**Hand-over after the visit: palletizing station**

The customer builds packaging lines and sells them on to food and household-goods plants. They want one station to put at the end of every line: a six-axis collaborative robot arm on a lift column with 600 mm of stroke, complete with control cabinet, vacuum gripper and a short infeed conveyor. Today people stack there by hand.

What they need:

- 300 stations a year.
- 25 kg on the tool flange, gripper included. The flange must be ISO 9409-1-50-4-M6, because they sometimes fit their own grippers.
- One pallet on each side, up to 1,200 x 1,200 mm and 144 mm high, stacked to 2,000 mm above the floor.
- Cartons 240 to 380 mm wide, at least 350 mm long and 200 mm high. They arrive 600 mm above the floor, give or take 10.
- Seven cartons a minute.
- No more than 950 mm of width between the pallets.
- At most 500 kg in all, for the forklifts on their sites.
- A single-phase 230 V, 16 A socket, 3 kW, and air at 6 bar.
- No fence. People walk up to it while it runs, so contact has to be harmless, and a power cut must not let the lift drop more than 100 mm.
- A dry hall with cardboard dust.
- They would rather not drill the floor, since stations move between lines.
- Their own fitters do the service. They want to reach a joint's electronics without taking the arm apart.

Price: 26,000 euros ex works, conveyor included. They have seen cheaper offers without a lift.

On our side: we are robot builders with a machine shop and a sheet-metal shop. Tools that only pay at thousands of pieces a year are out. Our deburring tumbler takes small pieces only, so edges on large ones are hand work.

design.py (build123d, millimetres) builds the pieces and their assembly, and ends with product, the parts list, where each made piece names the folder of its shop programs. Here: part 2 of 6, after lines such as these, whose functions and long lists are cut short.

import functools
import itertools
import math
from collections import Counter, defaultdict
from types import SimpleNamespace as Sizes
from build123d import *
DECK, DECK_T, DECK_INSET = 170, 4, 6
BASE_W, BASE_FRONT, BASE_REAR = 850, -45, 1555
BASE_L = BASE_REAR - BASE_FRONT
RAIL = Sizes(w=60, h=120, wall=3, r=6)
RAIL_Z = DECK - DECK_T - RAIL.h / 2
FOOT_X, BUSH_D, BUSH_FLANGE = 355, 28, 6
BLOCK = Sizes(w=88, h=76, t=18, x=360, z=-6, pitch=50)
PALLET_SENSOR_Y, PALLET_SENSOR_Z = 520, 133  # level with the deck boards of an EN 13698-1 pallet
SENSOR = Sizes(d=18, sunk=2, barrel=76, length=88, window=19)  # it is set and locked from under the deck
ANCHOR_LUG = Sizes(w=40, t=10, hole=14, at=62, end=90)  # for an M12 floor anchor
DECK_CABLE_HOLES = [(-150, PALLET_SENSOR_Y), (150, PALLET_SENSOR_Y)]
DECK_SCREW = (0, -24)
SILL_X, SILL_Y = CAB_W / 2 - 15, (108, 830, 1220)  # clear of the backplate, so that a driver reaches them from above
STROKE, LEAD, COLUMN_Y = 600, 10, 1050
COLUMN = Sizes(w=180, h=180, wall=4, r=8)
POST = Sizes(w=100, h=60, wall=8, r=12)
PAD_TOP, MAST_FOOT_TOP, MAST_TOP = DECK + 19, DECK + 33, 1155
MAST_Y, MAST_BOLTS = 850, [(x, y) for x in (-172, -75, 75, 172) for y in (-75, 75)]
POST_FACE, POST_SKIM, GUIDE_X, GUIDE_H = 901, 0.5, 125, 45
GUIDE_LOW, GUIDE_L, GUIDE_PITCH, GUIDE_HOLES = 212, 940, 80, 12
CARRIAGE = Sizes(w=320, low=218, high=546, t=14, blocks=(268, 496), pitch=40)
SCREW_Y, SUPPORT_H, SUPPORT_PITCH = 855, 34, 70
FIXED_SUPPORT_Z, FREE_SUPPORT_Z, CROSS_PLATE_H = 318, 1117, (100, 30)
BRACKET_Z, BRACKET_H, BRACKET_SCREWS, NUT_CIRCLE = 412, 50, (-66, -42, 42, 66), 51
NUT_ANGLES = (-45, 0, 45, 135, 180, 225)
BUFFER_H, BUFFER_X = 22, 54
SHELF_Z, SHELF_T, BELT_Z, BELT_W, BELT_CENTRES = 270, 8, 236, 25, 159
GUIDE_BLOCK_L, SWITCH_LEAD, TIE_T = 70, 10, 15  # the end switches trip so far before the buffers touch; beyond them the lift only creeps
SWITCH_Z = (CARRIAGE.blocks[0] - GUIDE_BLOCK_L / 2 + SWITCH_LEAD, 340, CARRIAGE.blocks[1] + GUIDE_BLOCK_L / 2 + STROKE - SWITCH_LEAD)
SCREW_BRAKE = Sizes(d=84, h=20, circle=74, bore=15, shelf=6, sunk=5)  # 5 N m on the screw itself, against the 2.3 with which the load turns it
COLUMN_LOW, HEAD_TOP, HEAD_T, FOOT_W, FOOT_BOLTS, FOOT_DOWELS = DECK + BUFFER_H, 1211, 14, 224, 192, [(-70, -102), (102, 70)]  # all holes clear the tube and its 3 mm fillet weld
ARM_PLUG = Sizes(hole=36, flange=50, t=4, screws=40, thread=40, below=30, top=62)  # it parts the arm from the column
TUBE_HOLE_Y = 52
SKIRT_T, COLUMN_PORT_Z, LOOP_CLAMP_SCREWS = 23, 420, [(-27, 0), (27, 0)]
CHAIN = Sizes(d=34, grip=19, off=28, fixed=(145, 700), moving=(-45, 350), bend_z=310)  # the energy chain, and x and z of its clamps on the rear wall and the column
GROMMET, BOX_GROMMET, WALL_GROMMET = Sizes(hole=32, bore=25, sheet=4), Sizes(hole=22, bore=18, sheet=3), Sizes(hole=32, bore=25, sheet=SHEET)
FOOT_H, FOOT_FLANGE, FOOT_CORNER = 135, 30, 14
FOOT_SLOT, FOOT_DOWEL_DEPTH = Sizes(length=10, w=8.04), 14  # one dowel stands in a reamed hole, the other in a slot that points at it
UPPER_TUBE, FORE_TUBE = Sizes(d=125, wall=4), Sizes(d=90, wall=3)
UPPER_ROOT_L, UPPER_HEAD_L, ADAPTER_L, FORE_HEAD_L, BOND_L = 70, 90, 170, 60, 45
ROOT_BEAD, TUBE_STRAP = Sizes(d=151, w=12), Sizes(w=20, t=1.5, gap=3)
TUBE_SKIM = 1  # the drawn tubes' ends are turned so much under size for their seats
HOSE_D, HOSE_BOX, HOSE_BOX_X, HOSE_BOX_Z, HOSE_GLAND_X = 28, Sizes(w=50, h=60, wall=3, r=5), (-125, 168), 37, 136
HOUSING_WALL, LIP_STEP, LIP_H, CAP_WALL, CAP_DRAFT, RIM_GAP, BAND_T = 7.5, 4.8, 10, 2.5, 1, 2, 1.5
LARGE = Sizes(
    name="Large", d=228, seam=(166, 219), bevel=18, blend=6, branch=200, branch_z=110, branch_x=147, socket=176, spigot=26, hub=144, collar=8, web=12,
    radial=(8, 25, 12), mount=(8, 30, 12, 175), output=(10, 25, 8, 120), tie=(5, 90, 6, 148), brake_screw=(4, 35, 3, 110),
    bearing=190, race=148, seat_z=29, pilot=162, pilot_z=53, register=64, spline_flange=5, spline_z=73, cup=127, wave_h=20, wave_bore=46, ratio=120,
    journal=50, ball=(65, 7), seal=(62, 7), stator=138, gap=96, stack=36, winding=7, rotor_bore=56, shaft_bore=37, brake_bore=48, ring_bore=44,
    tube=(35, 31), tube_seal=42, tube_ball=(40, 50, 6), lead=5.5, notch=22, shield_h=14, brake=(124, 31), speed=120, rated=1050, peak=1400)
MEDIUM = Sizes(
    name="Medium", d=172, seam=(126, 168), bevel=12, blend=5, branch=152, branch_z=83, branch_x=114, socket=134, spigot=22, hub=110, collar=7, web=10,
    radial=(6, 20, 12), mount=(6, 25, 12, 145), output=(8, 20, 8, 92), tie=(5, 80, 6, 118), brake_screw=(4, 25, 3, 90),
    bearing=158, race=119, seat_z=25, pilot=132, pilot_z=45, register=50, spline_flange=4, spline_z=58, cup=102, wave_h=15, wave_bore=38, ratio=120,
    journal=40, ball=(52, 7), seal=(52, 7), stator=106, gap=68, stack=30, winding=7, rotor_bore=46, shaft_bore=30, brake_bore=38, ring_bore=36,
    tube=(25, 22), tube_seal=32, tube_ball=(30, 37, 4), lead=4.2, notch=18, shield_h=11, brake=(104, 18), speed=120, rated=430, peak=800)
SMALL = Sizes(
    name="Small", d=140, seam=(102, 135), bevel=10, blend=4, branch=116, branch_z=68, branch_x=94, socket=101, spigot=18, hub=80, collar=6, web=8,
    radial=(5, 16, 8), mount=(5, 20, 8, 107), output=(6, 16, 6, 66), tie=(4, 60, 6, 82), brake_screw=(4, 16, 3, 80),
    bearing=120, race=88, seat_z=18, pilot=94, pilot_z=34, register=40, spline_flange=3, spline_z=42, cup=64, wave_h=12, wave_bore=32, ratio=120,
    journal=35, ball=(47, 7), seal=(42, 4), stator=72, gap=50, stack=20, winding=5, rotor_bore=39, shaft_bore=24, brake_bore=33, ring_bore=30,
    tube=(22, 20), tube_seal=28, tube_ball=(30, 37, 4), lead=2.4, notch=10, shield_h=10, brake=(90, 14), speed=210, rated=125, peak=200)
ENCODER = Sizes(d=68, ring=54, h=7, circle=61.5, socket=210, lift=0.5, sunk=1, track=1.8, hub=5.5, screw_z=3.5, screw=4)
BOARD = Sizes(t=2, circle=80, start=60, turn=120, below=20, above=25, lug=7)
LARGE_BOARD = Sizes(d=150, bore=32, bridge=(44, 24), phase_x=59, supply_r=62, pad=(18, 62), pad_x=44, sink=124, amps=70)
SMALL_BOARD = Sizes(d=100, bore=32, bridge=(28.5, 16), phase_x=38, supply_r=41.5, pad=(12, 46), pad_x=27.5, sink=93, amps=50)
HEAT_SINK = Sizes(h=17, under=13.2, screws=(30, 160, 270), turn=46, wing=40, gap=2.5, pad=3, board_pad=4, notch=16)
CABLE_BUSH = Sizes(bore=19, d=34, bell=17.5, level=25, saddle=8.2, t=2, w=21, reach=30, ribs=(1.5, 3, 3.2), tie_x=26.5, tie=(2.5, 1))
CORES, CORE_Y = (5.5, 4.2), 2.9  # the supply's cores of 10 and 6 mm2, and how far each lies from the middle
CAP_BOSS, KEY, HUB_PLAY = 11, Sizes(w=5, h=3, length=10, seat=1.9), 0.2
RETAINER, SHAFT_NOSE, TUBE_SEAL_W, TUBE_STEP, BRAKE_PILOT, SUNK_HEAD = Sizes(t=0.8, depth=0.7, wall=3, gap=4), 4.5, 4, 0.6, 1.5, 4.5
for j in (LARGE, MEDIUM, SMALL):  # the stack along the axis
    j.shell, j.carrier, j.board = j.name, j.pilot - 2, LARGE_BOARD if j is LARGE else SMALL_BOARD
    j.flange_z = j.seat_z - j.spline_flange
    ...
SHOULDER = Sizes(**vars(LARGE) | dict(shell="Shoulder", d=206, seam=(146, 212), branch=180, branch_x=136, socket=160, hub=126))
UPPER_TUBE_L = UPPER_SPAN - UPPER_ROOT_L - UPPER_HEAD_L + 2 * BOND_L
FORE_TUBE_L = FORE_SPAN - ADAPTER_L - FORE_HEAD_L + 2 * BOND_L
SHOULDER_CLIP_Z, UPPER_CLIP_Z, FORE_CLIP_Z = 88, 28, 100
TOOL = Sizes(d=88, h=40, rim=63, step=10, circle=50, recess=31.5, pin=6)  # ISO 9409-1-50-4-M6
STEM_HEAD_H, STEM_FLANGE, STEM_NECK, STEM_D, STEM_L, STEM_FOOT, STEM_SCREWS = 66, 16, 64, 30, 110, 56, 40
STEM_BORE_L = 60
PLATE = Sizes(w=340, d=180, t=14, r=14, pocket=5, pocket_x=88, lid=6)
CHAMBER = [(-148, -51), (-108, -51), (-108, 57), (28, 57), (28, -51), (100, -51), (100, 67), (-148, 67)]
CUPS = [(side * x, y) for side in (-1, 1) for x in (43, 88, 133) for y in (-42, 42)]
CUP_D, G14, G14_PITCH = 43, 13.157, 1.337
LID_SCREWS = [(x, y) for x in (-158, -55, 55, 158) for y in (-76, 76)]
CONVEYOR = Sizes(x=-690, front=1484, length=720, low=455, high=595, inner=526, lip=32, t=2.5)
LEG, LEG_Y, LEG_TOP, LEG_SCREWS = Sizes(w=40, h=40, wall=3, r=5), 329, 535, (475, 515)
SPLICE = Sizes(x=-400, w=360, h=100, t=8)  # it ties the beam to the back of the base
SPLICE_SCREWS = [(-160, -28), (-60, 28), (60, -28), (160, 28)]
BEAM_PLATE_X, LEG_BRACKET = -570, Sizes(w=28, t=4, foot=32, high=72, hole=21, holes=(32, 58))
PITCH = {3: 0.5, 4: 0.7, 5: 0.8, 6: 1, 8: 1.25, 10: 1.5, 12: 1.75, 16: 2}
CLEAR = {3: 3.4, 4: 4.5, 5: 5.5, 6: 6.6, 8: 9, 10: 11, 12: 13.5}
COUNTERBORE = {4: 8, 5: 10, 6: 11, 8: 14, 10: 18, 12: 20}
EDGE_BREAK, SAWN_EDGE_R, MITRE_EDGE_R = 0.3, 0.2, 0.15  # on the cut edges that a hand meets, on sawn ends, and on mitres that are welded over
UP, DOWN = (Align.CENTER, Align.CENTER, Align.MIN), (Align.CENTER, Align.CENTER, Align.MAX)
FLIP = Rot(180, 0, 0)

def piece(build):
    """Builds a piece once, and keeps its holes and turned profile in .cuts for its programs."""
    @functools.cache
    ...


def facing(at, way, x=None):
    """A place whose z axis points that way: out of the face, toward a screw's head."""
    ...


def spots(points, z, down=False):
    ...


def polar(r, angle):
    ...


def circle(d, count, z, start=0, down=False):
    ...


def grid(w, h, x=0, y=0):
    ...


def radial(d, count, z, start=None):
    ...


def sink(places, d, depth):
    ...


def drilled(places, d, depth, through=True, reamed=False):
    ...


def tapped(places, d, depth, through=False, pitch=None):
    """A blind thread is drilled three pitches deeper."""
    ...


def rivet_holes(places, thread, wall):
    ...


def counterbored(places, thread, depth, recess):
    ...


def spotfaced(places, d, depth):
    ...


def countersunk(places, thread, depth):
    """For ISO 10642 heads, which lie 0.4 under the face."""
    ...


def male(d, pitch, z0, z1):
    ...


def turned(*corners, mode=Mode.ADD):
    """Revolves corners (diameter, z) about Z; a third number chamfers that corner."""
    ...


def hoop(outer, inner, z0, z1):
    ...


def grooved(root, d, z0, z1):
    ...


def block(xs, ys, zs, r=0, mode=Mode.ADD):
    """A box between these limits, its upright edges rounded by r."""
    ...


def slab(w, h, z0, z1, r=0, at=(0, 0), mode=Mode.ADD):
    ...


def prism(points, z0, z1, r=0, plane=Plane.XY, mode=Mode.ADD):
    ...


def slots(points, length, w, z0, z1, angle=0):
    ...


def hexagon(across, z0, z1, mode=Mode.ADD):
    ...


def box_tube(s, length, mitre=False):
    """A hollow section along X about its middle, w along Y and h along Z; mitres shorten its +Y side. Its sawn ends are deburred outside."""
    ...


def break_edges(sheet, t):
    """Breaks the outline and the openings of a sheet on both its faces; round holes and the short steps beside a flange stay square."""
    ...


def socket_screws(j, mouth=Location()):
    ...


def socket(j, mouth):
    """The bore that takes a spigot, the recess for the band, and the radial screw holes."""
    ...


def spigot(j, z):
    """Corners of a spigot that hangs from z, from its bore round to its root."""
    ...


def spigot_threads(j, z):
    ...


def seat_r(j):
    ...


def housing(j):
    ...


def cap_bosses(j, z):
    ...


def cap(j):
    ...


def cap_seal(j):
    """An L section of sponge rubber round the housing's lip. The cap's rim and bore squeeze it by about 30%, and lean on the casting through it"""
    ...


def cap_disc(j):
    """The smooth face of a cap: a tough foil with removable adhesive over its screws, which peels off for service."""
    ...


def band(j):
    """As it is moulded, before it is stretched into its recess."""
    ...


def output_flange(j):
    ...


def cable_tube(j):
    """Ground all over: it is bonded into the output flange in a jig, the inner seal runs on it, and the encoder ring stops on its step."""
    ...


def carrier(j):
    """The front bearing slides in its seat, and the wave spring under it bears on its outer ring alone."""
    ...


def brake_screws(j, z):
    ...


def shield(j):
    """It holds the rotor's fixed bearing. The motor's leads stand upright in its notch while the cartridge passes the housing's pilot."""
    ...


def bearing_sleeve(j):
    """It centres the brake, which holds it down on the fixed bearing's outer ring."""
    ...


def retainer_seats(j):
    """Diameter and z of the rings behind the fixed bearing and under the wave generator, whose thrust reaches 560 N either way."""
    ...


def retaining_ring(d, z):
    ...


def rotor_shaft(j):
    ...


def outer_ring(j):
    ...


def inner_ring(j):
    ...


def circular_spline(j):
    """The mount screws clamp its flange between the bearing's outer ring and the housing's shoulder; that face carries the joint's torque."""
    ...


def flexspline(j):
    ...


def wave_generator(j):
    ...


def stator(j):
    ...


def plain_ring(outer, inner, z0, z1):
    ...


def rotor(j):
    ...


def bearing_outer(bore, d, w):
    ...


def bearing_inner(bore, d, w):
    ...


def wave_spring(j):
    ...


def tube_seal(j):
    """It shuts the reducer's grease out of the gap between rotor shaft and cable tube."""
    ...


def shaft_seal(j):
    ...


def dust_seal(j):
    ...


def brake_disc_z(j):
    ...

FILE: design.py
def brake_magnet(j):
    """A recess in its foot sits on the bearing sleeve, and one in its back centres the encoder heads."""
    (low, high), disc, bore = brake_disc_z(j), j.brake_screw[3] - 9, j.brake_bore + 7
    with BuildPart() as p:
        turned((bore, j.brake_z + BRAKE_PILOT), (j.ball[0], j.brake_z + BRAKE_PILOT), (j.ball[0], j.brake_z), (j.brake[0], j.brake_z), (j.brake[0], j.encoder_z, 0.5),
               (ENCODER.d, j.encoder_z, 0.3), (ENCODER.d, j.head_z), (bore, j.head_z), (bore, high + 0.15), (disc, high + 0.15), (disc, low - 0.15), (bore, low - 0.15))
        counterbored(brake_screws(j, j.encoder_z), 4, j.brake[1], SUNK_HEAD)
        tapped(cap_bosses(j, j.encoder_z) + heat_sink_screws(j.encoder_z), 4, 9)
        tapped(circle(ENCODER.circle, 2, j.head_z), 3, 6.8)
    return p.part


def brake_disc(j):
    """Its hub slides on over a key, and lies between the shaft's shoulder and the encoder ring. The lined disc floats on the hub's splines; the two are drawn as one"""
    (low, high), disc, hub, top = brake_disc_z(j), j.brake_screw[3] - 11, j.brake_bore + 6, j.ring_z[0] - HUB_PLAY
    with BuildPart() as p:
        turned((j.brake_bore, low - 1, 0.3), (hub, low - 1), (hub, low), (disc, low), (disc, high), (hub, high), (hub, top), (j.brake_bore, top))
        block((0, j.brake_bore / 2 - KEY.seat + KEY.h + 0.2), (-KEY.w / 2, KEY.w / 2), (low - 1, top), mode=Mode.SUBTRACT)
    return p.part


def ring_screw(seat):
    """The top of the set screw that holds an encoder ring on a seat of this diameter. It looks out over the low side of the housing's rim."""
    return radial(seat + 2 * ENCODER.screw, 1, ENCODER.screw_z, 180)


def encoder_ring(seat, *above):
    """The track, and over it the hub with its set screw; above are the corners of what stands on the hub."""
    bore, hub = seat + 0.04, seat + 2 * ENCODER.screw
    with BuildPart() as p:
        turned((bore, 0), (ENCODER.ring, 0), (ENCODER.ring, ENCODER.track), (hub, ENCODER.track), (hub, ENCODER.hub), *above, (bore, above[-1][1] if above else ENCODER.hub))
        tapped(ring_screw(seat), 3, ENCODER.screw + 0.2, through=True)
    return p.part


def ring_seats(j):
    """Diameters under the motor's and the output's encoder ring."""
    return j.ring_bore - 0.04, j.tube[0] - TUBE_STEP


def output_encoder_ring(j):
    """The tube's bearing sits on this ring's own hub, so that it runs true in its head."""
    (hub, _, w), seat, shoulder = j.tube_ball, ring_seats(j)[1], ENCODER.h - 1
    return encoder_ring(seat, (hub + 2, ENCODER.hub), (hub + 2, shoulder), (hub + 0.01, shoulder), (hub + 0.01, shoulder + w))


@piece
def make_encoder_head():
    with BuildPart() as p:
        hoop(ENCODER.d - 0.04, ENCODER.ring + 1, 0, ENCODER.h)
        with PolarLocations(ENCODER.d / 2, 1, ENCODER.socket), Locations((0, 0, ENCODER.h / 2)):
            Box(6, 12, 4)
        drilled(circle(ENCODER.circle, 2, ENCODER.h), CLEAR[3], ENCODER.h)
    return p.part


def drive_board(board):
    with BuildPart() as p:
        hoop(board.d, board.bore, 0, BOARD.t)
        drilled(circle(BOARD.circle, 3, BOARD.t, BOARD.start), 4.3, BOARD.t)
    return p.part


def under_bell(inner, outer, low, wall=0, mode=Mode.ADD):
    """All between two radii that lies under the bush's bell mouth and its level saddle, or with wall under their underside."""
    b = CABLE_BUSH
    r, top = b.bell - wall, b.saddle - wall
    start = (inner, b.saddle - b.bell + math.sqrt(r ** 2 - (b.level - inner) ** 2))
    with BuildSketch(Plane.XZ) as section:
        with BuildLine():
            Polyline((b.level, top), (outer, top), (outer, low), (inner, low), start)
            RadiusArc(start, (b.level, top), r)
        make_face()
    revolve(section.sketch, Axis.Z, mode=mode)


@piece
def make_cable_bush():
    """z = 0 lies on the board, and x runs to the supply's terminals."""
    b, pilot, (rib_t, rib_h, rib_y) = CABLE_BUSH, SMALL_BOARD.bore - 0.2, CABLE_BUSH.ribs
    with BuildPart(mode=Mode.PRIVATE) as plan:
        turned((0, -BOARD.t), (b.d - 0.4, -BOARD.t), (b.d - 0.4, 0), (b.d, b.saddle), (0, b.saddle))
        block((0, b.reach), (-b.w / 2, b.w / 2), (0, b.saddle))
    with BuildPart() as p:
        under_bell(b.bore / 2, 2 * b.reach, -BOARD.t)
        under_bell(b.bore / 2 + 1.6, 3 * b.reach, -2 * BOARD.t, b.t, Mode.SUBTRACT)
        turned((pilot - 3, -BOARD.t), (pilot, -BOARD.t, 0.4), (pilot, 0), (b.d - 0.4, 0), (b.d - 0.16, 0.6 * b.saddle), (pilot - 3.4, 3))
        add(plan.part, mode=Mode.INTERSECT)
        for side in (-1, 1):  # two ribs keep the cores apart, under the tie
            slab(b.reach - b.level, rib_t, b.saddle, b.saddle + rib_h, at=((b.reach + b.level) / 2, side * rib_y))
    return p.part


def cable_tie(core):
    """Round the bush's saddle and both cores; without its head"""
    b, (w, t) = CABLE_BUSH, CABLE_BUSH.tie
    high = b.t + core
    with BuildPart() as p:
        with BuildSketch(Plane.YZ.offset(b.tie_x)):
            with Locations((0, b.saddle - b.t + high / 2)):
                RectangleRounded(b.w + 2 * t, high + 2 * t, t)
                Rectangle(b.w, high, mode=Mode.SUBTRACT)
        extrude(amount=w / 2, both=True)
    return p.part


make_cable_tie = piece(lambda: cable_tie(CORES[0]))
make_wrist_cable_tie = piece(lambda: cable_tie(CORES[1]))


def heat_sink_screws(z):
    return spots([polar(BOARD.circle / 2, angle) for angle in HEAT_SINK.screws], z)


def wing_r(j):
    return seat_r(j) - HEAT_SINK.gap


def socket_notch(j):
    """The two radii between which a heat sink is open for the encoders' plugs."""
    return ENCODER.d / 2 - HEAT_SINK.notch, j.board.sink / 2 + HEAT_SINK.notch


def heat_sink(j):
    """It centres on the encoder heads and carries the cable tube's bearing. Its wing leads the heat of board and brake to the housing's wall."""
    r, reach, half, own = j.board.sink / 2, wing_r(j), HEAT_SINK.wing / 2, lambda places: [Rot(0, 0, -HEAT_SINK.turn) * at for at in places]
    flank, notch = math.degrees(math.acos(r / reach)), socket_notch(j)
    with BuildPart() as p:
        with BuildSketch():
            with BuildLine():
                wing = CenterArc((0, 0), reach, -half, 2 * half)
                back = CenterArc((0, 0), r, half + flank, 360 - 2 * (half + flank))
                Line(wing @ 1, back @ 0)
                Line(back @ 1, wing @ 0)
            make_face()
        extrude(amount=HEAT_SINK.h)
        turned((0, 0), (ENCODER.d + 1, 0), (ENCODER.d, 0.5), (ENCODER.d, HEAT_SINK.under), (j.tube_ball[1], HEAT_SINK.under), (j.tube_ball[1], HEAT_SINK.h - 0.3),
               (j.tube_ball[1] + 0.6, HEAT_SINK.h), (0, HEAT_SINK.h), mode=Mode.SUBTRACT)
        slots([polar(sum(notch) / 2, ENCODER.socket - HEAT_SINK.turn)], notch[1] - notch[0], HEAT_SINK.notch, 0, HEAT_SINK.under, ENCODER.socket - HEAT_SINK.turn)
        counterbored(own(heat_sink_screws(HEAT_SINK.h)), 4, HEAT_SINK.h, SUNK_HEAD)
        drilled(own(cap_bosses(j, HEAT_SINK.h)), 9, HEAT_SINK.h)
        drilled(own(circle(ENCODER.circle, 2, HEAT_SINK.h)), 6, HEAT_SINK.h - HEAT_SINK.under)
    return p.part


def thermal_pad(board):
    with BuildPart() as p:  # as it is before the board squeezes it
        slab(*board.pad, HEAT_SINK.h, HEAT_SINK.h + HEAT_SINK.board_pad, at=(board.pad_x, 0))
    return p.part


def wall_pad(j):
    with BuildPart() as p:  # the housing's seat squeezes it by 0.5; its film face slides in
        with BuildSketch(Plane.XZ.rotated((0, 0, -HEAT_SINK.wing / 2))):
            with Locations((wing_r(j) + HEAT_SINK.pad / 2, HEAT_SINK.h / 2)):
                Rectangle(HEAT_SINK.pad, HEAT_SINK.h - 1)
        revolve(axis=Axis.Z, revolution_arc=HEAT_SINK.wing)
    return p.part


# The three sizes of each piece of a joint.
make_large_housing = piece(lambda: housing(LARGE))
make_medium_housing = piece(lambda: housing(MEDIUM))
make_small_housing = piece(lambda: housing(SMALL))
make_large_cap = piece(lambda: cap(LARGE))
make_medium_cap = piece(lambda: cap(MEDIUM))
make_small_cap = piece(lambda: cap(SMALL))
make_large_cap_disc = piece(lambda: cap_disc(LARGE))
make_medium_cap_disc = piece(lambda: cap_disc(MEDIUM))
make_small_cap_disc = piece(lambda: cap_disc(SMALL))
make_large_band = piece(lambda: band(LARGE))
make_medium_band = piece(lambda: band(MEDIUM))
make_small_band = piece(lambda: band(SMALL))
make_large_output_flange = piece(lambda: output_flange(LARGE))
make_medium_output_flange = piece(lambda: output_flange(MEDIUM))
make_small_output_flange = piece(lambda: output_flange(SMALL))
make_large_cable_tube = piece(lambda: cable_tube(LARGE))
make_medium_cable_tube = piece(lambda: cable_tube(MEDIUM))
make_small_cable_tube = piece(lambda: cable_tube(SMALL))
make_large_carrier = piece(lambda: carrier(LARGE))
make_medium_carrier = piece(lambda: carrier(MEDIUM))
make_small_carrier = piece(lambda: carrier(SMALL))
make_large_shield = piece(lambda: shield(LARGE))
make_medium_shield = piece(lambda: shield(MEDIUM))
make_small_shield = piece(lambda: shield(SMALL))
make_large_rotor_shaft = piece(lambda: rotor_shaft(LARGE))
make_medium_rotor_shaft = piece(lambda: rotor_shaft(MEDIUM))
make_small_rotor_shaft = piece(lambda: rotor_shaft(SMALL))
make_large_outer_ring = piece(lambda: outer_ring(LARGE))
make_medium_outer_ring = piece(lambda: outer_ring(MEDIUM))
make_small_outer_ring = piece(lambda: outer_ring(SMALL))
make_large_inner_ring = piece(lambda: inner_ring(LARGE))
make_medium_inner_ring = piece(lambda: inner_ring(MEDIUM))
make_small_inner_ring = piece(lambda: inner_ring(SMALL))
make_large_circular_spline = piece(lambda: circular_spline(LARGE))
make_medium_circular_spline = piece(lambda: circular_spline(MEDIUM))
make_small_circular_spline = piece(lambda: circular_spline(SMALL))
make_large_flexspline = piece(lambda: flexspline(LARGE))
make_medium_flexspline = piece(lambda: flexspline(MEDIUM))
make_small_flexspline = piece(lambda: flexspline(SMALL))
make_large_wave_generator = piece(lambda: wave_generator(LARGE))
make_medium_wave_generator = piece(lambda: wave_generator(MEDIUM))
make_small_wave_generator = piece(lambda: wave_generator(SMALL))
make_large_stator = piece(lambda: stator(LARGE))
make_medium_stator = piece(lambda: stator(MEDIUM))
make_small_stator = piece(lambda: stator(SMALL))
make_large_rotor = piece(lambda: rotor(LARGE))
make_medium_rotor = piece(lambda: rotor(MEDIUM))
make_small_rotor = piece(lambda: rotor(SMALL))
make_large_bearing_outer = piece(lambda: bearing_outer(LARGE.journal, *LARGE.ball))
make_medium_bearing_outer = piece(lambda: bearing_outer(MEDIUM.journal, *MEDIUM.ball))
make_small_bearing_outer = piece(lambda: bearing_outer(SMALL.journal, *SMALL.ball))
make_large_bearing_inner = piece(lambda: bearing_inner(LARGE.journal, *LARGE.ball))
make_medium_bearing_inner = piece(lambda: bearing_inner(MEDIUM.journal, *MEDIUM.ball))
make_small_bearing_inner = piece(lambda: bearing_inner(SMALL.journal, *SMALL.ball))
make_large_wave_spring = piece(lambda: wave_spring(LARGE))
make_medium_wave_spring = piece(lambda: wave_spring(MEDIUM))
make_small_wave_spring = piece(lambda: wave_spring(SMALL))
make_large_shaft_seal = piece(lambda: shaft_seal(LARGE))
make_medium_shaft_seal = piece(lambda: shaft_seal(MEDIUM))
make_small_shaft_seal = piece(lambda: shaft_seal(SMALL))
make_large_dust_seal = piece(lambda: dust_seal(LARGE))
make_medium_dust_seal = piece(lambda: dust_seal(MEDIUM))
make_small_dust_seal = piece(lambda: dust_seal(SMALL))
make_large_brake_magnet = piece(lambda: brake_magnet(LARGE))
make_medium_brake_magnet = piece(lambda: brake_magnet(MEDIUM))
make_small_brake_magnet = piece(lambda: brake_magnet(SMALL))
make_large_brake_disc = piece(lambda: brake_disc(LARGE))
make_medium_brake_disc = piece(lambda: brake_disc(MEDIUM))
make_small_brake_disc = piece(lambda: brake_disc(SMALL))
make_shoulder_housing = piece(lambda: housing(SHOULDER))
make_shoulder_cap = piece(lambda: cap(SHOULDER))
make_shoulder_cap_disc = piece(lambda: cap_disc(SHOULDER))
make_shoulder_band = piece(lambda: band(SHOULDER))
make_large_motor_encoder_ring = piece(lambda: encoder_ring(ring_seats(LARGE)[0]))
make_large_output_encoder_ring = piece(lambda: output_encoder_ring(LARGE))
make_medium_motor_encoder_ring = piece(lambda: encoder_ring(ring_seats(MEDIUM)[0]))
make_medium_output_encoder_ring = piece(lambda: output_encoder_ring(MEDIUM))
make_small_motor_encoder_ring = piece(lambda: encoder_ring(ring_seats(SMALL)[0]))
make_small_output_encoder_ring = piece(lambda: output_encoder_ring(SMALL))
make_large_bearing_sleeve = piece(lambda: bearing_sleeve(LARGE))
make_medium_bearing_sleeve = piece(lambda: bearing_sleeve(MEDIUM))
make_small_bearing_sleeve = piece(lambda: bearing_sleeve(SMALL))
make_large_tube_seal = piece(lambda: tube_seal(LARGE))
make_medium_tube_seal = piece(lambda: tube_seal(MEDIUM))
make_small_tube_seal = piece(lambda: tube_seal(SMALL))
make_large_bearing_retaining_ring = piece(lambda: retaining_ring(*retainer_seats(LARGE)[0]))
make_medium_bearing_retaining_ring = piece(lambda: retaining_ring(*retainer_seats(MEDIUM)[0]))
make_small_bearing_retaining_ring = piece(lambda: retaining_ring(*retainer_seats(SMALL)[0]))
make_large_generator_retaining_ring = piece(lambda: retaining_ring(*retainer_seats(LARGE)[1]))
make_medium_generator_retaining_ring = piece(lambda: retaining_ring(*retainer_seats(MEDIUM)[1]))
make_small_generator_retaining_ring = piece(lambda: retaining_ring(*retainer_seats(SMALL)[1]))
make_large_cap_seal = piece(lambda: cap_seal(LARGE))
make_shoulder_cap_seal = piece(lambda: cap_seal(SHOULDER))
make_medium_cap_seal = piece(lambda: cap_seal(MEDIUM))
make_small_cap_seal = piece(lambda: cap_seal(SMALL))
make_large_heat_sink = piece(lambda: heat_sink(LARGE))
make_shoulder_heat_sink = piece(lambda: heat_sink(SHOULDER))
make_medium_heat_sink = piece(lambda: heat_sink(MEDIUM))
make_small_heat_sink = piece(lambda: heat_sink(SMALL))
make_large_wall_pad = piece(lambda: wall_pad(LARGE))
make_shoulder_wall_pad = piece(lambda: wall_pad(SHOULDER))
make_medium_wall_pad = piece(lambda: wall_pad(MEDIUM))
make_small_wall_pad = piece(lambda: wall_pad(SMALL))
make_large_drive_board = piece(lambda: drive_board(LARGE_BOARD))
make_drive_board = piece(lambda: drive_board(SMALL_BOARD))
make_large_thermal_pad = piece(lambda: thermal_pad(LARGE_BOARD))
make_thermal_pad = piece(lambda: thermal_pad(SMALL_BOARD))
make_large_tube_bearing_outer = piece(lambda: bearing_outer(*LARGE.tube_ball))
make_large_tube_bearing_inner = piece(lambda: bearing_inner(*LARGE.tube_ball))
make_tube_bearing_outer = piece(lambda: bearing_outer(*SMALL.tube_ball))
make_tube_bearing_inner = piece(lambda: bearing_inner(*SMALL.tube_ball))


# ================================================================ foot, arm tubes and their ends
def foot_outline(grow=0):
    a, b = FOOT_W / 2 + grow, FOOT_W / 2 - FOOT_CORNER + 0.4 * grow
    return [(a, -b), (a, b), (b, a), (-b, a), (-a, b), (-a, -b), (-b, -a), (b, -a)]


def foot_neck(stock=0):
    """Corners of the neck's outside, from the flange up, with one degree of draft."""
    root = LARGE.branch + 2 * (FOOT_H - FOOT_FLANGE) * math.tan(math.radians(1.1))
    return [(root + 6, FOOT_FLANGE - 1), (root + 6, FOOT_FLANGE), (root, FOOT_FLANGE + 3), (LARGE.branch, FOOT_H + stock)]


FOOT_BORE, FOOT_PORT_Z, HOSE_BOX_SCREWS = LARGE.socket - 8, 48, (-60, 60)
FOOT_SLOT_ANGLE = math.degrees(math.atan2(FOOT_DOWELS[1][1] - FOOT_DOWELS[0][1], FOOT_DOWELS[1][0] - FOOT_DOWELS[0][0]))


@piece
def make_arm_foot():
    with BuildPart() as p:
        prism(foot_outline(), 0, FOOT_FLANGE)
        turned((0, FOOT_FLANGE - 1), *foot_neck(), (0, FOOT_H))
        sink([Pos(0, 0, FOOT_H)], FOOT_BORE, FOOT_H)
        counterbored(spots(grid(FOOT_BOLTS, FOOT_BOLTS), FOOT_FLANGE), 12, FOOT_FLANGE, 3)
        drilled(spots(FOOT_DOWELS[:1], 0, down=True), 8, FOOT_DOWEL_DEPTH, through=False, reamed=True)
        slots(FOOT_DOWELS[1:], FOOT_SLOT.length, FOOT_SLOT.w, 0, FOOT_DOWEL_DEPTH, FOOT_SLOT_ANGLE)
        socket(LARGE, Pos(0, 0, FOOT_H))
        drilled(radial(LARGE.branch + 4, 1, FOOT_PORT_Z, 90), 22, 20)  # way of the vacuum tubes
        tapped([facing((x, FOOT_W / 2, 18), (0, 1, 0)) for x in HOSE_BOX_SCREWS], 6, 11)
    return p.part


SLEEVE = 8  # wall of a tube end round the tube


def bond_screws(tube, z):
    return radial(tube.d + 2 * SLEEVE, 4, z)


def tube_seat(tube, length):
    """Corners of the bonded seat for a tube, from the end's mouth inward."""
    seat = tube.d - TUBE_SKIM + 0.15
    return [(seat, length, 0.8), (seat, length - BOND_L), (tube.d - 2 * tube.wall - 2, length - BOND_L)]


def tube_end(j, tube, length, shape, mouth=None):
    """A spigot under z = 0, then the collar's shape, and a sleeve that takes the tube."""
    bore = tube.d - 2 * tube.wall - 2
    throat = [(bore, 4), (j.hub, -6)] if j.hub > bore else [(bore, 4), (j.hub, 2)]
    turned(*spigot(j, 0), *shape, (mouth or tube.d + 2 * SLEEVE, length, 2), *tube_seat(tube, length), *throat)
    spigot_threads(j, 0)
    countersunk(bond_screws(tube, length - BOND_L / 2), 5, SLEEVE + TUBE_SKIM)


@piece
def make_upper_arm_root():
    d, sleeve = SHOULDER.branch, UPPER_TUBE.d + 2 * SLEEVE
    with BuildPart() as p:
        tube_end(SHOULDER, UPPER_TUBE, UPPER_ROOT_L, [(d, 0, 0.5), (d, 12, 4), (d - 20, 12), (d - 20, 28, 4), (ROOT_BEAD.d, 28)], ROOT_BEAD.d)
        grooved(sleeve, ROOT_BEAD.d, 28, UPPER_ROOT_L - ROOT_BEAD.w)
    return p.part


def upper_clip_seat():
    return radial(MEDIUM.branch, 1, UPPER_CLIP_Z, 240)[0]


@piece
def make_upper_arm_head():
    d, sleeve = MEDIUM.branch, UPPER_TUBE.d + 2 * SLEEVE
    with BuildPart() as p:
        tube_end(MEDIUM, UPPER_TUBE, UPPER_HEAD_L, [(d, 0, 0.5), (d, 44), (sleeve, 52)])
        tapped([upper_clip_seat()], 6, 10)
    return p.part


def fore_gland_seat():
    return radial(FORE_TUBE.d + 2 * SLEEVE, 1, FORE_HEAD_L - BOND_L / 2, 90)[0]


@piece
def make_forearm_head():
    d, sleeve = SMALL.branch, FORE_TUBE.d + 2 * SLEEVE
    with BuildPart() as p:
        tube_end(SMALL, FORE_TUBE, FORE_HEAD_L, [(d, 0, 0.5), (d, 10), (sleeve, 18)])
        tapped([fore_gland_seat()], 25, SLEEVE + 2 + TUBE_SKIM, through=True, pitch=1.5)
    return p.part


ADAPTER_NECK = 126


def fore_clip_seat():
    return radial(ADAPTER_NECK, 1, FORE_CLIP_Z, 130)[0]


@piece
def make_forearm_adapter():
    j, sleeve, bore = MEDIUM, FORE_TUBE.d + 2 * SLEEVE, FORE_TUBE.d - 2 * FORE_TUBE.wall - 2
    with BuildPart() as p:
        turned((j.socket, 0, 0.8), (j.branch - 2 * BAND_T, 0), (j.branch - 2 * BAND_T, j.spigot), (j.branch, j.spigot), (j.branch, 40), (ADAPTER_NECK, 80), (ADAPTER_NECK, 118),
               (sleeve, 134), (sleeve, ADAPTER_L, 2), *tube_seat(FORE_TUBE, ADAPTER_L), (bore, 119), (ADAPTER_NECK - 16, 110), (ADAPTER_NECK - 16, 74), (j.socket - 3, 44),
               (j.socket - 3, j.spigot + 1), (j.socket, j.spigot + 1))
        countersunk(socket_screws(j, FLIP), j.radial[0], (j.branch - j.socket) / 2)
        countersunk(bond_screws(FORE_TUBE, ADAPTER_L - BOND_L / 2 + 4), 5, SLEEVE + TUBE_SKIM)
        tapped([fore_clip_seat()], 6, 8.5, through=True)
    return p.part


def arm_tube(tube, length, first=BOND_L / 2):
    """The bond carries the load; the screws set the ends' angle while it cures."""
    end, bore, reach = tube.d - TUBE_SKIM, tube.d - 2 * tube.wall, BOND_L + TUBE_SKIM / 2
    turned((bore, 0), (end, 0, 0.5), (end, BOND_L), (tube.d, reach), (tube.d, length - reach), (end, length - BOND_L), (end, length, 0.5), (bore, length))
    for z in (first, length - BOND_L / 2):
        tapped(radial(end, 4, z), 5, tube.wall, through=True)


@piece
def make_upper_arm_tube():
    with BuildPart() as p:
        arm_tube(UPPER_TUBE, UPPER_TUBE_L)
    return p.part


@piece
def make_tube_strap():
    return plain_ring(UPPER_TUBE.d + 2 * TUBE_STRAP.t, UPPER_TUBE.d, 0, TUBE_STRAP.w)


@piece
def make_forearm_tube():
    with BuildPart() as p:
        arm_tube(FORE_TUBE, FORE_TUBE_L, BOND_L / 2 + 4)
        drilled(radial(FORE_TUBE.d, 1, FORE_TUBE_L - BOND_L / 2, 90), 22, FORE_TUBE.wall + 2)
    return p.part


@piece
def make_shoulder_bezel():
    with BuildPart() as p:  # the raised frame on the shoulder's cap
        with BuildSketch():
            RectangleRounded(64, 84, 8)
        extrude(amount=8, taper=20)
        with BuildSketch(Plane.XY.offset(8)):
            RectangleRounded(46, 66, 3)
        extrude(amount=-4, taper=20, mode=Mode.SUBTRACT)
    return p.part


# ================================================================ hose
CLIP_AXIS = 10 + HOSE_D / 2


@piece
def make_hose_clip():
    with BuildPart() as p:  # the hose lies along Y
        with BuildSketch(Plane.XZ):
            with Locations((0, CLIP_AXIS)):
                Circle(HOSE_D / 2 + 6)
            Rectangle(32, CLIP_AXIS, align=(Align.CENTER, Align.MIN))
            with Locations((0, CLIP_AXIS)):
                Circle(HOSE_D / 2 + 0.3, mode=Mode.SUBTRACT)
        extrude(amount=15, both=True)
        sink([Pos(0, 0, CLIP_AXIS + HOSE_D)], 12, CLIP_AXIS + HOSE_D - 5)
        drilled([Pos(0, 0, 5)], CLEAR[6], 5)
    return p.part


@piece
def make_hose_gland():
    with BuildPart() as p:
        turned((19, -9), (25, -9), (25, 0), (34, 0), (36, 5), (36, 24, 2), (HOSE_D + 0.6, 24), (HOSE_D + 0.6, 8), (19, 8))
        male(25, 1.5, 0, -9)
    return p.part


@piece
def make_hose_elbow():
    mouth = facing((40, 0, CLIP_AXIS), (1, 0, 0))
    with BuildPart() as p:  # the hose leaves along X
        turned((0, -7.5), (25, -7.5), (25, 0), (34, 0), (34, CLIP_AXIS + 19, 6), (0, CLIP_AXIS + 19))
        with Locations(mouth):
            Cylinder(18, 40, align=DOWN)
        hoop(21.8, 19, -13, -7.5)
        sink([Pos(0, 0, -7.5) * FLIP], 19, CLIP_AXIS + 18)
        sink([mouth], 19, 40)
        sink([mouth], HOSE_D + 0.6, 18)
        male(25, 1.5, 0, -7.5)
    return p.part


HOSE_BOX_L, HOSE_BOX_MID = HOSE_BOX_X[1] - HOSE_BOX_X[0], sum(HOSE_BOX_X) / 2


@piece
def make_hose_box():
    s = HOSE_BOX
    with BuildPart() as p:
        box_tube(s, HOSE_BOX_L)
        front = lambda x, z: facing((x - HOSE_BOX_MID, -s.w / 2, z - HOSE_BOX_Z), (0, -1, 0))
        drilled([front(x, 18) for x in HOSE_BOX_SCREWS], CLEAR[6], s.wall)
        drilled([facing((x - HOSE_BOX_MID, s.w / 2, 18 - HOSE_BOX_Z), (0, 1, 0)) for x in HOSE_BOX_SCREWS], 11, s.wall)  # for the screws and key
        drilled([front(0, FOOT_PORT_Z)], BOX_GROMMET.hole, s.wall)
        drilled([front(HOSE_GLAND_X, HOSE_BOX_Z)], 25, s.wall)
    return p.part


@piece
def make_tube_plug():
    s = HOSE_BOX
    with BuildPart() as p:
        slab(s.w, s.h, 0, 4, s.r)
        slab(s.w - 2 * s.wall + 0.06, s.h - 2 * s.wall + 0.06, -12, 0, s.r - s.wall + 0.03)
        slab(s.w - 11, s.h - 11, -12, 0, 1, mode=Mode.SUBTRACT)
    return p.part


# ================================================================ gripper; z = 0 is each piece's upper face
STEM_PIN_R, STEM_SEAT = 11, 4


@piece
def make_stem_head():
    pilot, floor = TOOL.recess - 0.08, 22 - STEM_HEAD_H
    with BuildPart() as p:
        turned((10 - PITCH[10], 5), (pilot, 5, 0.6), (pilot, 0), (TOOL.d, 0, 0.5), (TOOL.d, -STEM_FLANGE, 2), (STEM_NECK, -STEM_FLANGE), (STEM_NECK, -STEM_HEAD_H, 4),
               (STEM_D, -STEM_HEAD_H, 0.5), (STEM_D, STEM_SEAT - STEM_HEAD_H), (10 - PITCH[10], STEM_SEAT - STEM_HEAD_H))
        tapped([Pos(0, 0, STEM_SEAT - STEM_HEAD_H) * FLIP], 10, floor + STEM_HEAD_H - STEM_SEAT, through=True)
        spotfaced([Pos(0, 0, 5)], 20, 5 - floor)
        counterbored(circle(TOOL.circle, 4, -STEM_HEAD_H, 45, down=True), 6, STEM_HEAD_H, STEM_HEAD_H - 35)
        drilled(circle(TOOL.circle, 1, 0), TOOL.pin, 9, through=False, reamed=True)
        drilled(spots([(0, STEM_PIN_R)], STEM_SEAT - STEM_HEAD_H, down=True), 4, 6, through=False, reamed=True)
        drilled(radial(STEM_NECK, 2, -32, 0), 20, STEM_NECK / 2)
    return p.part


@piece
def make_stem():
    top = STEM_D - 0.04
    with BuildPart() as p:
        turned((0, STEM_SEAT), (top, STEM_SEAT, 0.6), (top, 40 - STEM_L), (STEM_FOOT, 20 - STEM_L), (STEM_FOOT, -STEM_L, 0.5), (0, -STEM_L))
        drilled([Pos(0, 0, STEM_SEAT)], CLEAR[10], STEM_SEAT + STEM_L - STEM_BORE_L)
        spotfaced([Pos(0, 0, -STEM_L) * FLIP], COUNTERBORE[10], STEM_BORE_L)  # its screw goes in from below, once the head is on the arm
        drilled([Pos(0, STEM_PIN_R, STEM_SEAT)], 4.2, 7, through=False)
        tapped(circle(STEM_SCREWS, 4, -STEM_L, 45, down=True), 6, 12)
    return p.part


FITTINGS = [(-PLATE.pocket_x, 0), (PLATE.pocket_x, 0)]


@piece
def make_gripper_lid():
    with BuildPart() as p:
        slab(PLATE.w, PLATE.d, -PLATE.lid, 0, PLATE.r)
        drilled(spots(LID_SCREWS, 0), CLEAR[5], PLATE.lid)
        drilled(circle(STEM_SCREWS, 4, 0, 45), CLEAR[6], PLATE.lid)
        tapped(spots(FITTINGS, 0), G14, PLATE.lid, through=True, pitch=G14_PITCH)  # G1/4
        break_edges(p, PLATE.lid)
    return p.part


@piece
def make_gripper_plate():
    with BuildPart() as p:
        slab(PLATE.w, PLATE.d, -PLATE.t, 0, PLATE.r)
        chamfer(p.faces().filter_by(Axis.Z).edges(), EDGE_BREAK)
        for side in (-1, 1):  # two vacuum chambers
            prism([(side * x, side * y) for x, y in CHAMBER], -PLATE.pocket, 0, 4, mode=Mode.SUBTRACT)
        tapped(spots(CUPS, -PLATE.pocket), G14, PLATE.t - PLATE.pocket, through=True, pitch=G14_PITCH)  # G1/4
        tapped(spots(LID_SCREWS, 0), 5, PLATE.t, through=True)
        drilled(circle(STEM_SCREWS, 4, 0, 45), CLEAR[6], PLATE.t)
    return p.part


@piece
def make_suction_cup():
    folds = [(CUP_D - 9 * (k % 2), -16 - 9 * k) for k in range(9)]
    with BuildPart() as p:  # its aluminium nipple and sealing ring are drawn as one with the bellows
        turned((7, 9), (G14, 9), (G14, 0), (30, 0), (32, -9), *folds, *[(d - 4, z) for d, z in folds[::-1]], (7, -12))
        male(G14, G14_PITCH, 9, 0)
    return p.part


@piece
def make_tube_fitting():
    with BuildPart() as p:
        hexagon(17, 0, 7)
        turned((0, -7), (G14, -7), (G14, 0), (14, 0), (14, 18), (0, 18))
        sink([Pos(0, 0, 18)], 8.2, 12)
        sink([Pos(0, 0, 18)], 6, 25)
        male(G14, G14_PITCH, 0, -7)
    return p.part


# ================================================================ base: tubes lie along X, their outer face toward -Y
def outer_face(s, points):
    return [facing((x, -s.w / 2, z), (0, -1, 0), (1, 0, 0)) for x, z in points]


def inner_face(s, points):
    return [facing((x, s.w / 2, z), (0, 1, 0), (1, 0, 0)) for x, z in points]


BASE_MID = (BASE_FRONT + BASE_REAR) / 2
BLOCK_SCREWS = [(side * BLOCK.x + dx, BLOCK.z) for side in (-1, 1) for dx in (-BLOCK.pitch / 2, BLOCK.pitch / 2)]

def side_rail(hand):
    """hand is 1 for the left rail and -1 for the right one, whose x runs back."""
    sensor = [(hand * (BASE_MID - PALLET_SENSOR_Y), PALLET_SENSOR_Z - RAIL_Z)]
    box_tube(RAIL, BASE_L - RAIL.w, mitre=True)
    drilled(outer_face(RAIL, sensor), SENSOR.window, RAIL.wall)
    tapped(inner_face(RAIL, sensor), SENSOR.d, RAIL.wall, through=True, pitch=1)


@piece
def make_side_rail():
    with BuildPart() as p:
        side_rail(1)
        drilled([Pos(BASE_MID - LINK_SCREW[1], LINK_SCREW[0] + (BASE_W - RAIL.w) / 2, RAIL.h / 2)], 10, RAIL.wall)  # clears the conveyor's rivet nut
    return p.part


@piece
def make_right_side_rail():
    with BuildPart() as p:
        side_rail(-1)
    return p.part


def end_rail():
    box_tube(RAIL, BASE_W - RAIL.w, mitre=True)
    drilled(spots([(-FOOT_X, 0), (FOOT_X, 0)], -RAIL.h / 2, down=True), BUSH_D - 3, RAIL.wall)


@piece
def make_front_rail():
    with BuildPart() as p:
        end_rail()
        rivet_holes(outer_face(RAIL, BLOCK_SCREWS), 6, RAIL.wall)
        drilled([Pos(DECK_SCREW[0], DECK_SCREW[1] - BASE_FRONT - RAIL.w / 2, RAIL.h / 2)], 10, RAIL.wall)
    return p.part


@piece
def make_rear_rail():
    with BuildPart() as p:
        end_rail()
        rivet_holes(outer_face(RAIL, [(-SPLICE.x - x, z) for x, z in SPLICE_SCREWS[2:]]), 8, RAIL.wall)
    return p.part


@piece
def make_cross_member():
    with BuildPart() as p:
        box_tube(RAIL, BASE_W - 2 * RAIL.w)
        drilled(spots([(-BUFFER_X, 0), (BUFFER_X, 0)], RAIL.h / 2), 10, RAIL.wall)  # clear the buffers' rivet nuts
        drilled(spots([(0, 0)], -RAIL.h / 2, down=True), 8, RAIL.wall)  # vent for welding
    return p.part


SILL_SCREWS = [(side * SILL_X, y) for side in (-1, 1) for y in SILL_Y]
FRONT_LEG_Y = CONVEYOR.front + CONVEYOR.length / 2 - LEG_Y
LINK_SCREW = (CONVEYOR.x + CONVEYOR.inner / 2 + LEG_BRACKET.hole, FRONT_LEG_Y)
FLOOR_BUFFERS = [(-BUFFER_X, COLUMN_Y), (BUFFER_X, COLUMN_Y)]


@piece
def make_deck():
    with BuildPart() as p:
        slab(BASE_W - 2 * DECK_INSET, BASE_L - 2 * DECK_INSET, 0, DECK_T, 4, (0, BASE_MID))
        sink(spots(DECK_CABLE_HOLES, DECK_T), GROMMET.hole, DECK_T)
        rivet_holes(spots(SILL_SCREWS, DECK_T), 8, DECK_T)
        rivet_holes(spots(FLOOR_BUFFERS + [LINK_SCREW, DECK_SCREW], DECK_T), 6, DECK_T)
        break_edges(p, DECK_T)
    return p.part


@piece
def make_column_pad():
    with BuildPart() as p:
        slab(388, 204, 0, PAD_TOP - DECK, 10)
        tapped(spots(MAST_BOLTS, PAD_TOP - DECK), 12, PAD_TOP - DECK, through=True)
    return p.part


@piece
def make_foot_bush():
    with BuildPart() as p:
        turned((16, -BUSH_FLANGE), (38, -BUSH_FLANGE, 0.5), (38, 0), (BUSH_D - 3.3, 0), (BUSH_D - 3.3, 14, 1), (16, 14))
        tapped([Pos(0, 0, 14)], 16, 14 + BUSH_FLANGE, through=True)
    return p.part


def levelling_foot():
    turned((0, 0), (74, 0, 3), (80, 8), (78, 18), (60, 26), (16, 28), (16, 72, 1), (0, 72))
    male(16, 2, 72, 28)


@piece
def make_levelling_foot():
    with BuildPart() as p:
        levelling_foot()
    return p.part


@piece
def make_anchor_foot():
    lug = ANCHOR_LUG
    with BuildPart() as p:
        levelling_foot()
        block((-lug.w / 2, lug.w / 2), (0, lug.end), (0, lug.t), 12)
        drilled([Pos(0, lug.at, lug.t)], lug.hole, lug.t)
    return p.part


@piece
def make_front_block():
    with BuildPart() as p:
        slab(BLOCK.w, BLOCK.h, 0, BLOCK.t, 12)
        chamfer(p.faces().sort_by(Axis.Z)[-1].edges(), 3)
        counterbored(spots([(-BLOCK.pitch / 2, 0), (BLOCK.pitch / 2, 0)], BLOCK.t), 6, BLOCK.t, 9)
    return p.part


@piece
def make_pallet_sensor():
    s = SENSOR
    with BuildPart() as p:  # its barrel spans the rail, and its face lies under the rail's, along which the pallet slides
        turned((0, -s.length), (12, -s.length, 0.5), (12, -s.barrel), (s.d, -s.barrel, 0.5), (s.d, 0, 0.5), (14, 0), (14, -0.7), (0, -0.7))
        male(s.d, 1, 0, -s.barrel)
    return p.part


# ================================================================ lift; upright tubes lie along X with their machined face toward +Y
POST_L, POST_MID = MAST_TOP - MAST_FOOT_TOP, (MAST_TOP + MAST_FOOT_TOP) / 2
POST_Y = POST_FACE + POST_SKIM - POST.w / 2
GUIDE_SCREWS = [GUIDE_LOW + 30 + GUIDE_PITCH * k for k in range(GUIDE_HOLES)]
BETWEEN_POSTS = 2 * GUIDE_X - POST.h
SUPPORT_FACE, CARRIAGE_FACE = SCREW_Y - SUPPORT_H, POST_FACE + GUIDE_H
MOTOR_Y = SCREW_Y - BELT_CENTRES
SWITCH_HOLES = [(z + dz, POST_FACE - 26) for z in SWITCH_Z for dz in (-6, 6)]


@piece
def make_mast_foot():
    with BuildPart() as p:
        slab(380, 196, 0, MAST_FOOT_TOP - PAD_TOP, 10)
        sink(spots(MAST_BOLTS, MAST_FOOT_TOP - PAD_TOP), CLEAR[12], MAST_FOOT_TOP - PAD_TOP)
    return p.part


def mast_post():
    box_tube(POST, POST_L)
    split(bisect_by=Plane((0, POST.w / 2 - POST_SKIM, 0), z_dir=(0, -1, 0)))
    tapped([facing((z - POST_MID, POST.w / 2 - POST_SKIM, 0), (0, 1, 0)) for z in GUIDE_SCREWS], 8, POST.wall - POST_SKIM + 0.2, through=True)


@piece
def make_mast_post():
    with BuildPart() as p:
        mast_post()
    return p.part


@piece
def make_switch_post():
    with BuildPart() as p:
        mast_post()
        tapped(spots([(z - POST_MID, y - POST_Y) for z, y in SWITCH_HOLES], POST.h / 2), 4, POST.wall, through=True)
    return p.part


def support_plate(high, screws):
    slab(BETWEEN_POSTS, high, -14, 0)
    tapped(spots(screws, 0), 8, 14, through=True)


FIXED_SUPPORT_SCREWS, FREE_SUPPORT_SCREWS = grid(SUPPORT_PITCH, 19), [(-SUPPORT_PITCH / 2, 0), (SUPPORT_PITCH / 2, 0)]


@piece
def make_lower_cross_plate():
    with BuildPart() as p:
        support_plate(CROSS_PLATE_H[0], FIXED_SUPPORT_SCREWS)
    return p.part


@piece
def make_upper_cross_plate():
    with BuildPart() as p:
        support_plate(CROSS_PLATE_H[1], FREE_SUPPORT_SCREWS)
    return p.part


SCREW_BRAKE_Z = FREE_SUPPORT_Z + CROSS_PLATE_H[1] / 2 + SCREW_BRAKE.shelf
SCREW_KEY = facing((SCREW_BRAKE.bore / 2 - KEY.seat, 0, SCREW_BRAKE_Z + 9), (1, 0, 0), (0, 0, 1))


def screw_brake_screws(z):
    return circle(SCREW_BRAKE.circle, 3, z, 30)


@piece
def make_brake_shelf():
    half, t = BETWEEN_POSTS / 2, SCREW_BRAKE.shelf
    with BuildPart() as p:  # open to the rear for the screw
        block((-half, half), (SUPPORT_FACE - 14 - SCREW_Y, SCREW_BRAKE.d / 2), (-t, 0), 3)
        slots([(0, 25)], 74, 24, -t, 0, 90)
        tapped(screw_brake_screws(0), 4, t, through=True)
    return p.part


@piece
def make_screw_brake_magnet():
    b = SCREW_BRAKE
    with BuildPart() as p:
        turned((27, 0), (b.d, 0), (b.d, b.h, 1), (27, b.h), (27, 6.3), (b.circle - 9, 6.3), (b.circle - 9, 2.7), (27, 2.7))
        counterbored(screw_brake_screws(b.h), 4, b.h, b.sunk)
    return p.part


@piece
def make_screw_brake_disc():
    b = SCREW_BRAKE
    with BuildPart() as p:  # the lined disc floats on the splines of its hub; the two are drawn as one
        turned((b.bore, 2), (26, 2), (26, 3), (b.circle - 11, 3), (b.circle - 11, 6), (26, 6), (26, 16), (b.bore, 16))
        block((0, b.bore / 2 - KEY.seat + KEY.h + 0.2), (-KEY.w / 2, KEY.w / 2), (2, 16), mode=Mode.SUBTRACT)
    return p.part


TIE_Z, BUFFER_Y = BRACKET_Z + BRACKET_H + BUFFER_H + STROKE, CARRIAGE_FACE - 16


@piece
def make_mast_tie():
    half, front, rear, neck = BETWEEN_POSTS / 2, SUPPORT_FACE + 3 - SCREW_Y, CARRIAGE_FACE - 3 - SCREW_Y, POST_FACE - 12 - SCREW_Y
    with BuildPart() as p:  # the upper stop of the lift, open to the rear for the screw
        prism([(-half, front - 14), (half, front - 14), (half, neck), (72, neck + 20), (72, rear), (26, rear), (26, -25), (-26, -25), (-26, rear), (-72, rear), (-72, neck + 20), (-half, neck)], 0, TIE_T)
    return p.part


MOTOR_SCREWS = grid(63.6, 63.6)


@piece
def make_motor_shelf():
    with BuildPart() as p:  # its slots tension the belt
        block((-60, 60), (-62, SUPPORT_FACE - 14 - MOTOR_Y), (0, SHELF_T))
        slots([(0, 0)], 74.5, 70.5, 0, SHELF_T, 90)
        slots(MOTOR_SCREWS, 10.6, 6.6, 0, SHELF_T, 90)
    return p.part


COLUMN_L = HEAD_TOP - HEAD_T - COLUMN_LOW - 6
COLUMN_MID = COLUMN_LOW + 6 + COLUMN_L / 2


@piece
def make_column():
    with BuildPart() as p:
        box_tube(COLUMN, COLUMN_L)
        rear, (x, z) = lambda x, z: facing((z - COLUMN_MID, COLUMN.w / 2, -x), (0, 1, 0)), CHAIN.moving
        drilled([rear(x, COLUMN_PORT_Z + dz) for dz in (0, 40)], GROMMET.hole, COLUMN.wall)
        tapped([rear(x + dx, z) for dx, _ in LOOP_CLAMP_SCREWS], 5, COLUMN.wall, through=True)
    return p.part


def grommet(g):
    with BuildPart() as p:
        turned((g.bore, 2.5, 1), (g.bore, -g.sheet - 3, 0.5), (g.hole - 2, -g.sheet - 3), (g.hole + 1.6, -g.sheet), (g.hole, -g.sheet), (g.hole, 0), (g.hole + 6, 0), (g.hole + 6, 2.5, 1))
    return p.part


make_grommet = piece(lambda: grommet(GROMMET))
make_box_grommet = piece(lambda: grommet(BOX_GROMMET))
make_wall_grommet = piece(lambda: grommet(WALL_GROMMET))


CLAMP_FOOT = 10


@piece
def make_loop_clamp():
    mouth = facing((0, -15, CHAIN.off), (0, -1, 0))
    with BuildPart() as p:  # it takes an end of the energy chain from -Y, and grips the leads and tubes above it; its halves are drawn as one
        slab(70, 30, 0, CLAMP_FOOT, 3)
        slab(CHAIN.d + 6, 30, 0, CHAIN.off + CHAIN.d / 2 + 3)
        sink([mouth], CHAIN.grip, 30)
        sink([mouth], CHAIN.d + 0.4, 14)
        drilled(spots(LOOP_CLAMP_SCREWS, CLAMP_FOOT), CLEAR[5], CLAMP_FOOT)
    return p.part


@piece
def make_column_floor():
    with BuildPart() as p:
        slab(COLUMN.w - 4, COLUMN.w - 4, 0, 6, 8)
        sink([Pos(0, 0, 6)], 60, 6)
    return p.part


@piece
def make_column_head():
    with BuildPart() as p:
        prism(foot_outline(), -HEAD_T, 0)
        sink([Location(), Pos(0, TUBE_HOLE_Y, 0)], ARM_PLUG.hole, HEAD_T)
        tapped(spots(grid(ARM_PLUG.screws, ARM_PLUG.screws), 0), 4, HEAD_T, through=True)
        tapped(spots(grid(FOOT_BOLTS, FOOT_BOLTS), 0), 12, HEAD_T, through=True)
        drilled(spots(FOOT_DOWELS, 0), 8, HEAD_T, reamed=True)
    return p.part


@piece
def make_arm_socket():
    a = ARM_PLUG
    with BuildPart() as p:
        turned((0, -a.below), (a.hole - 1, -a.below, 1), (a.hole - 1, 0), (a.thread, 0), (a.thread, 24, 1), (a.thread - 8, 24), (a.thread - 8, 12), (0, 12))
        slab(a.flange, a.flange, 0, a.t, 5)
        male(a.thread, 1.5, 24, 10)
        drilled(spots(grid(a.screws, a.screws), a.t), CLEAR[4], a.t)
    return p.part


@piece
def make_arm_plug():
    a = ARM_PLUG
    with BuildPart() as p:  # its coupling nut and keyed insert are drawn as one
        turned((a.thread, 12, 0.5), (a.thread + 6, 12, 1), (a.thread + 6, 32, 1), (a.hole, 32), (a.hole, a.top, 4), (0, a.top), (0, 24), (a.thread, 24))
        tapped([Pos(0, 0, 12) * FLIP], a.thread, 12, through=True, pitch=1.5)
    return p.part


@piece
def make_column_skirt():
    with BuildPart() as p:  # soft, as it fills the 25 mm that the head keeps from the roof for a finger
        prism(foot_outline(), -SKIRT_T, 0)
        slab(COLUMN.w + 2, COLUMN.w + 2, -SKIRT_T, 0, COLUMN.r, mode=Mode.SUBTRACT)
    return p.part


CARRIAGE_MID = (CARRIAGE.low + CARRIAGE.high) / 2
BLOCK_PLACES = [(side * GUIDE_X, z) for side in (-1, 1) for z in CARRIAGE.blocks]
CARRIAGE_SCREWS = [at for x, z in BLOCK_PLACES for at in grid(CARRIAGE.pitch, CARRIAGE.pitch, x, z)]


@piece
def make_carriage_plate():
    with BuildPart() as p:
        slab(CARRIAGE.w, CARRIAGE.high - CARRIAGE.low, -CARRIAGE.t, 0, 10)
        drilled(spots([(x, z - CARRIAGE_MID) for x, z in CARRIAGE_SCREWS], 0), CLEAR[8], CARRIAGE.t)
        tapped(spots([(x, BRACKET_Z + BRACKET_H / 2 - CARRIAGE_MID) for x in BRACKET_SCREWS], 0), 8, CARRIAGE.t, through=True)
    return p.part


NUT_SCREWS = [polar(NUT_CIRCLE / 2, a) for a in NUT_ANGLES]
WING, NUT_BORE = 32, 40


@piece
def make_nut_bracket():
    rear, front = CARRIAGE_FACE - SCREW_Y, -30
    with BuildPart() as p:
        with BuildSketch():
            Polygon((-33, front), (33, front), (33, 20), (22, 35), (22, rear - WING), (78, rear - WING), (78, rear), (-78, rear), (-78, rear - WING), (-22, rear - WING), (-22, 35), (-33, 20), align=None)
            fillet([v for v in vertices() if abs(v.X) < 30], 11)
            fillet([v for v in vertices() if abs(v.X) > 70 or v.Y == front], 4)
        extrude(amount=BRACKET_H)
        sink([Pos(0, 0, BRACKET_H)], NUT_BORE, BRACKET_H)
        tapped(spots(NUT_SCREWS, 0, down=True), 6, 14)
        tapped(spots([(side * BUFFER_X, BUFFER_Y - SCREW_Y) for side in (-1, 1)], BRACKET_H), 6, 11)
        drilled([facing((x, rear, BRACKET_H / 2), (0, 1, 0)) for x in BRACKET_SCREWS], CLEAR[8], WING)
    return p.part


@piece
def make_buffer():
    with BuildPart() as p:
        turned((0, -9), (6, -9), (6, 0), (25, 0), (25, BUFFER_H, 2), (0, BUFFER_H))
        male(6, 1, 0, -9)
    return p.part


def guide_section(play=0):
    half = [(14, 0), (14, 9), (10.5, 12.5), (10.5, 15), (14, 18.5), (14, 23), (11, 26)]
    return [(x + play, y + play * (y > 20)) for x, y in half] + [(-x - play, y + play * (y > 20)) for x, y in half[::-1]]
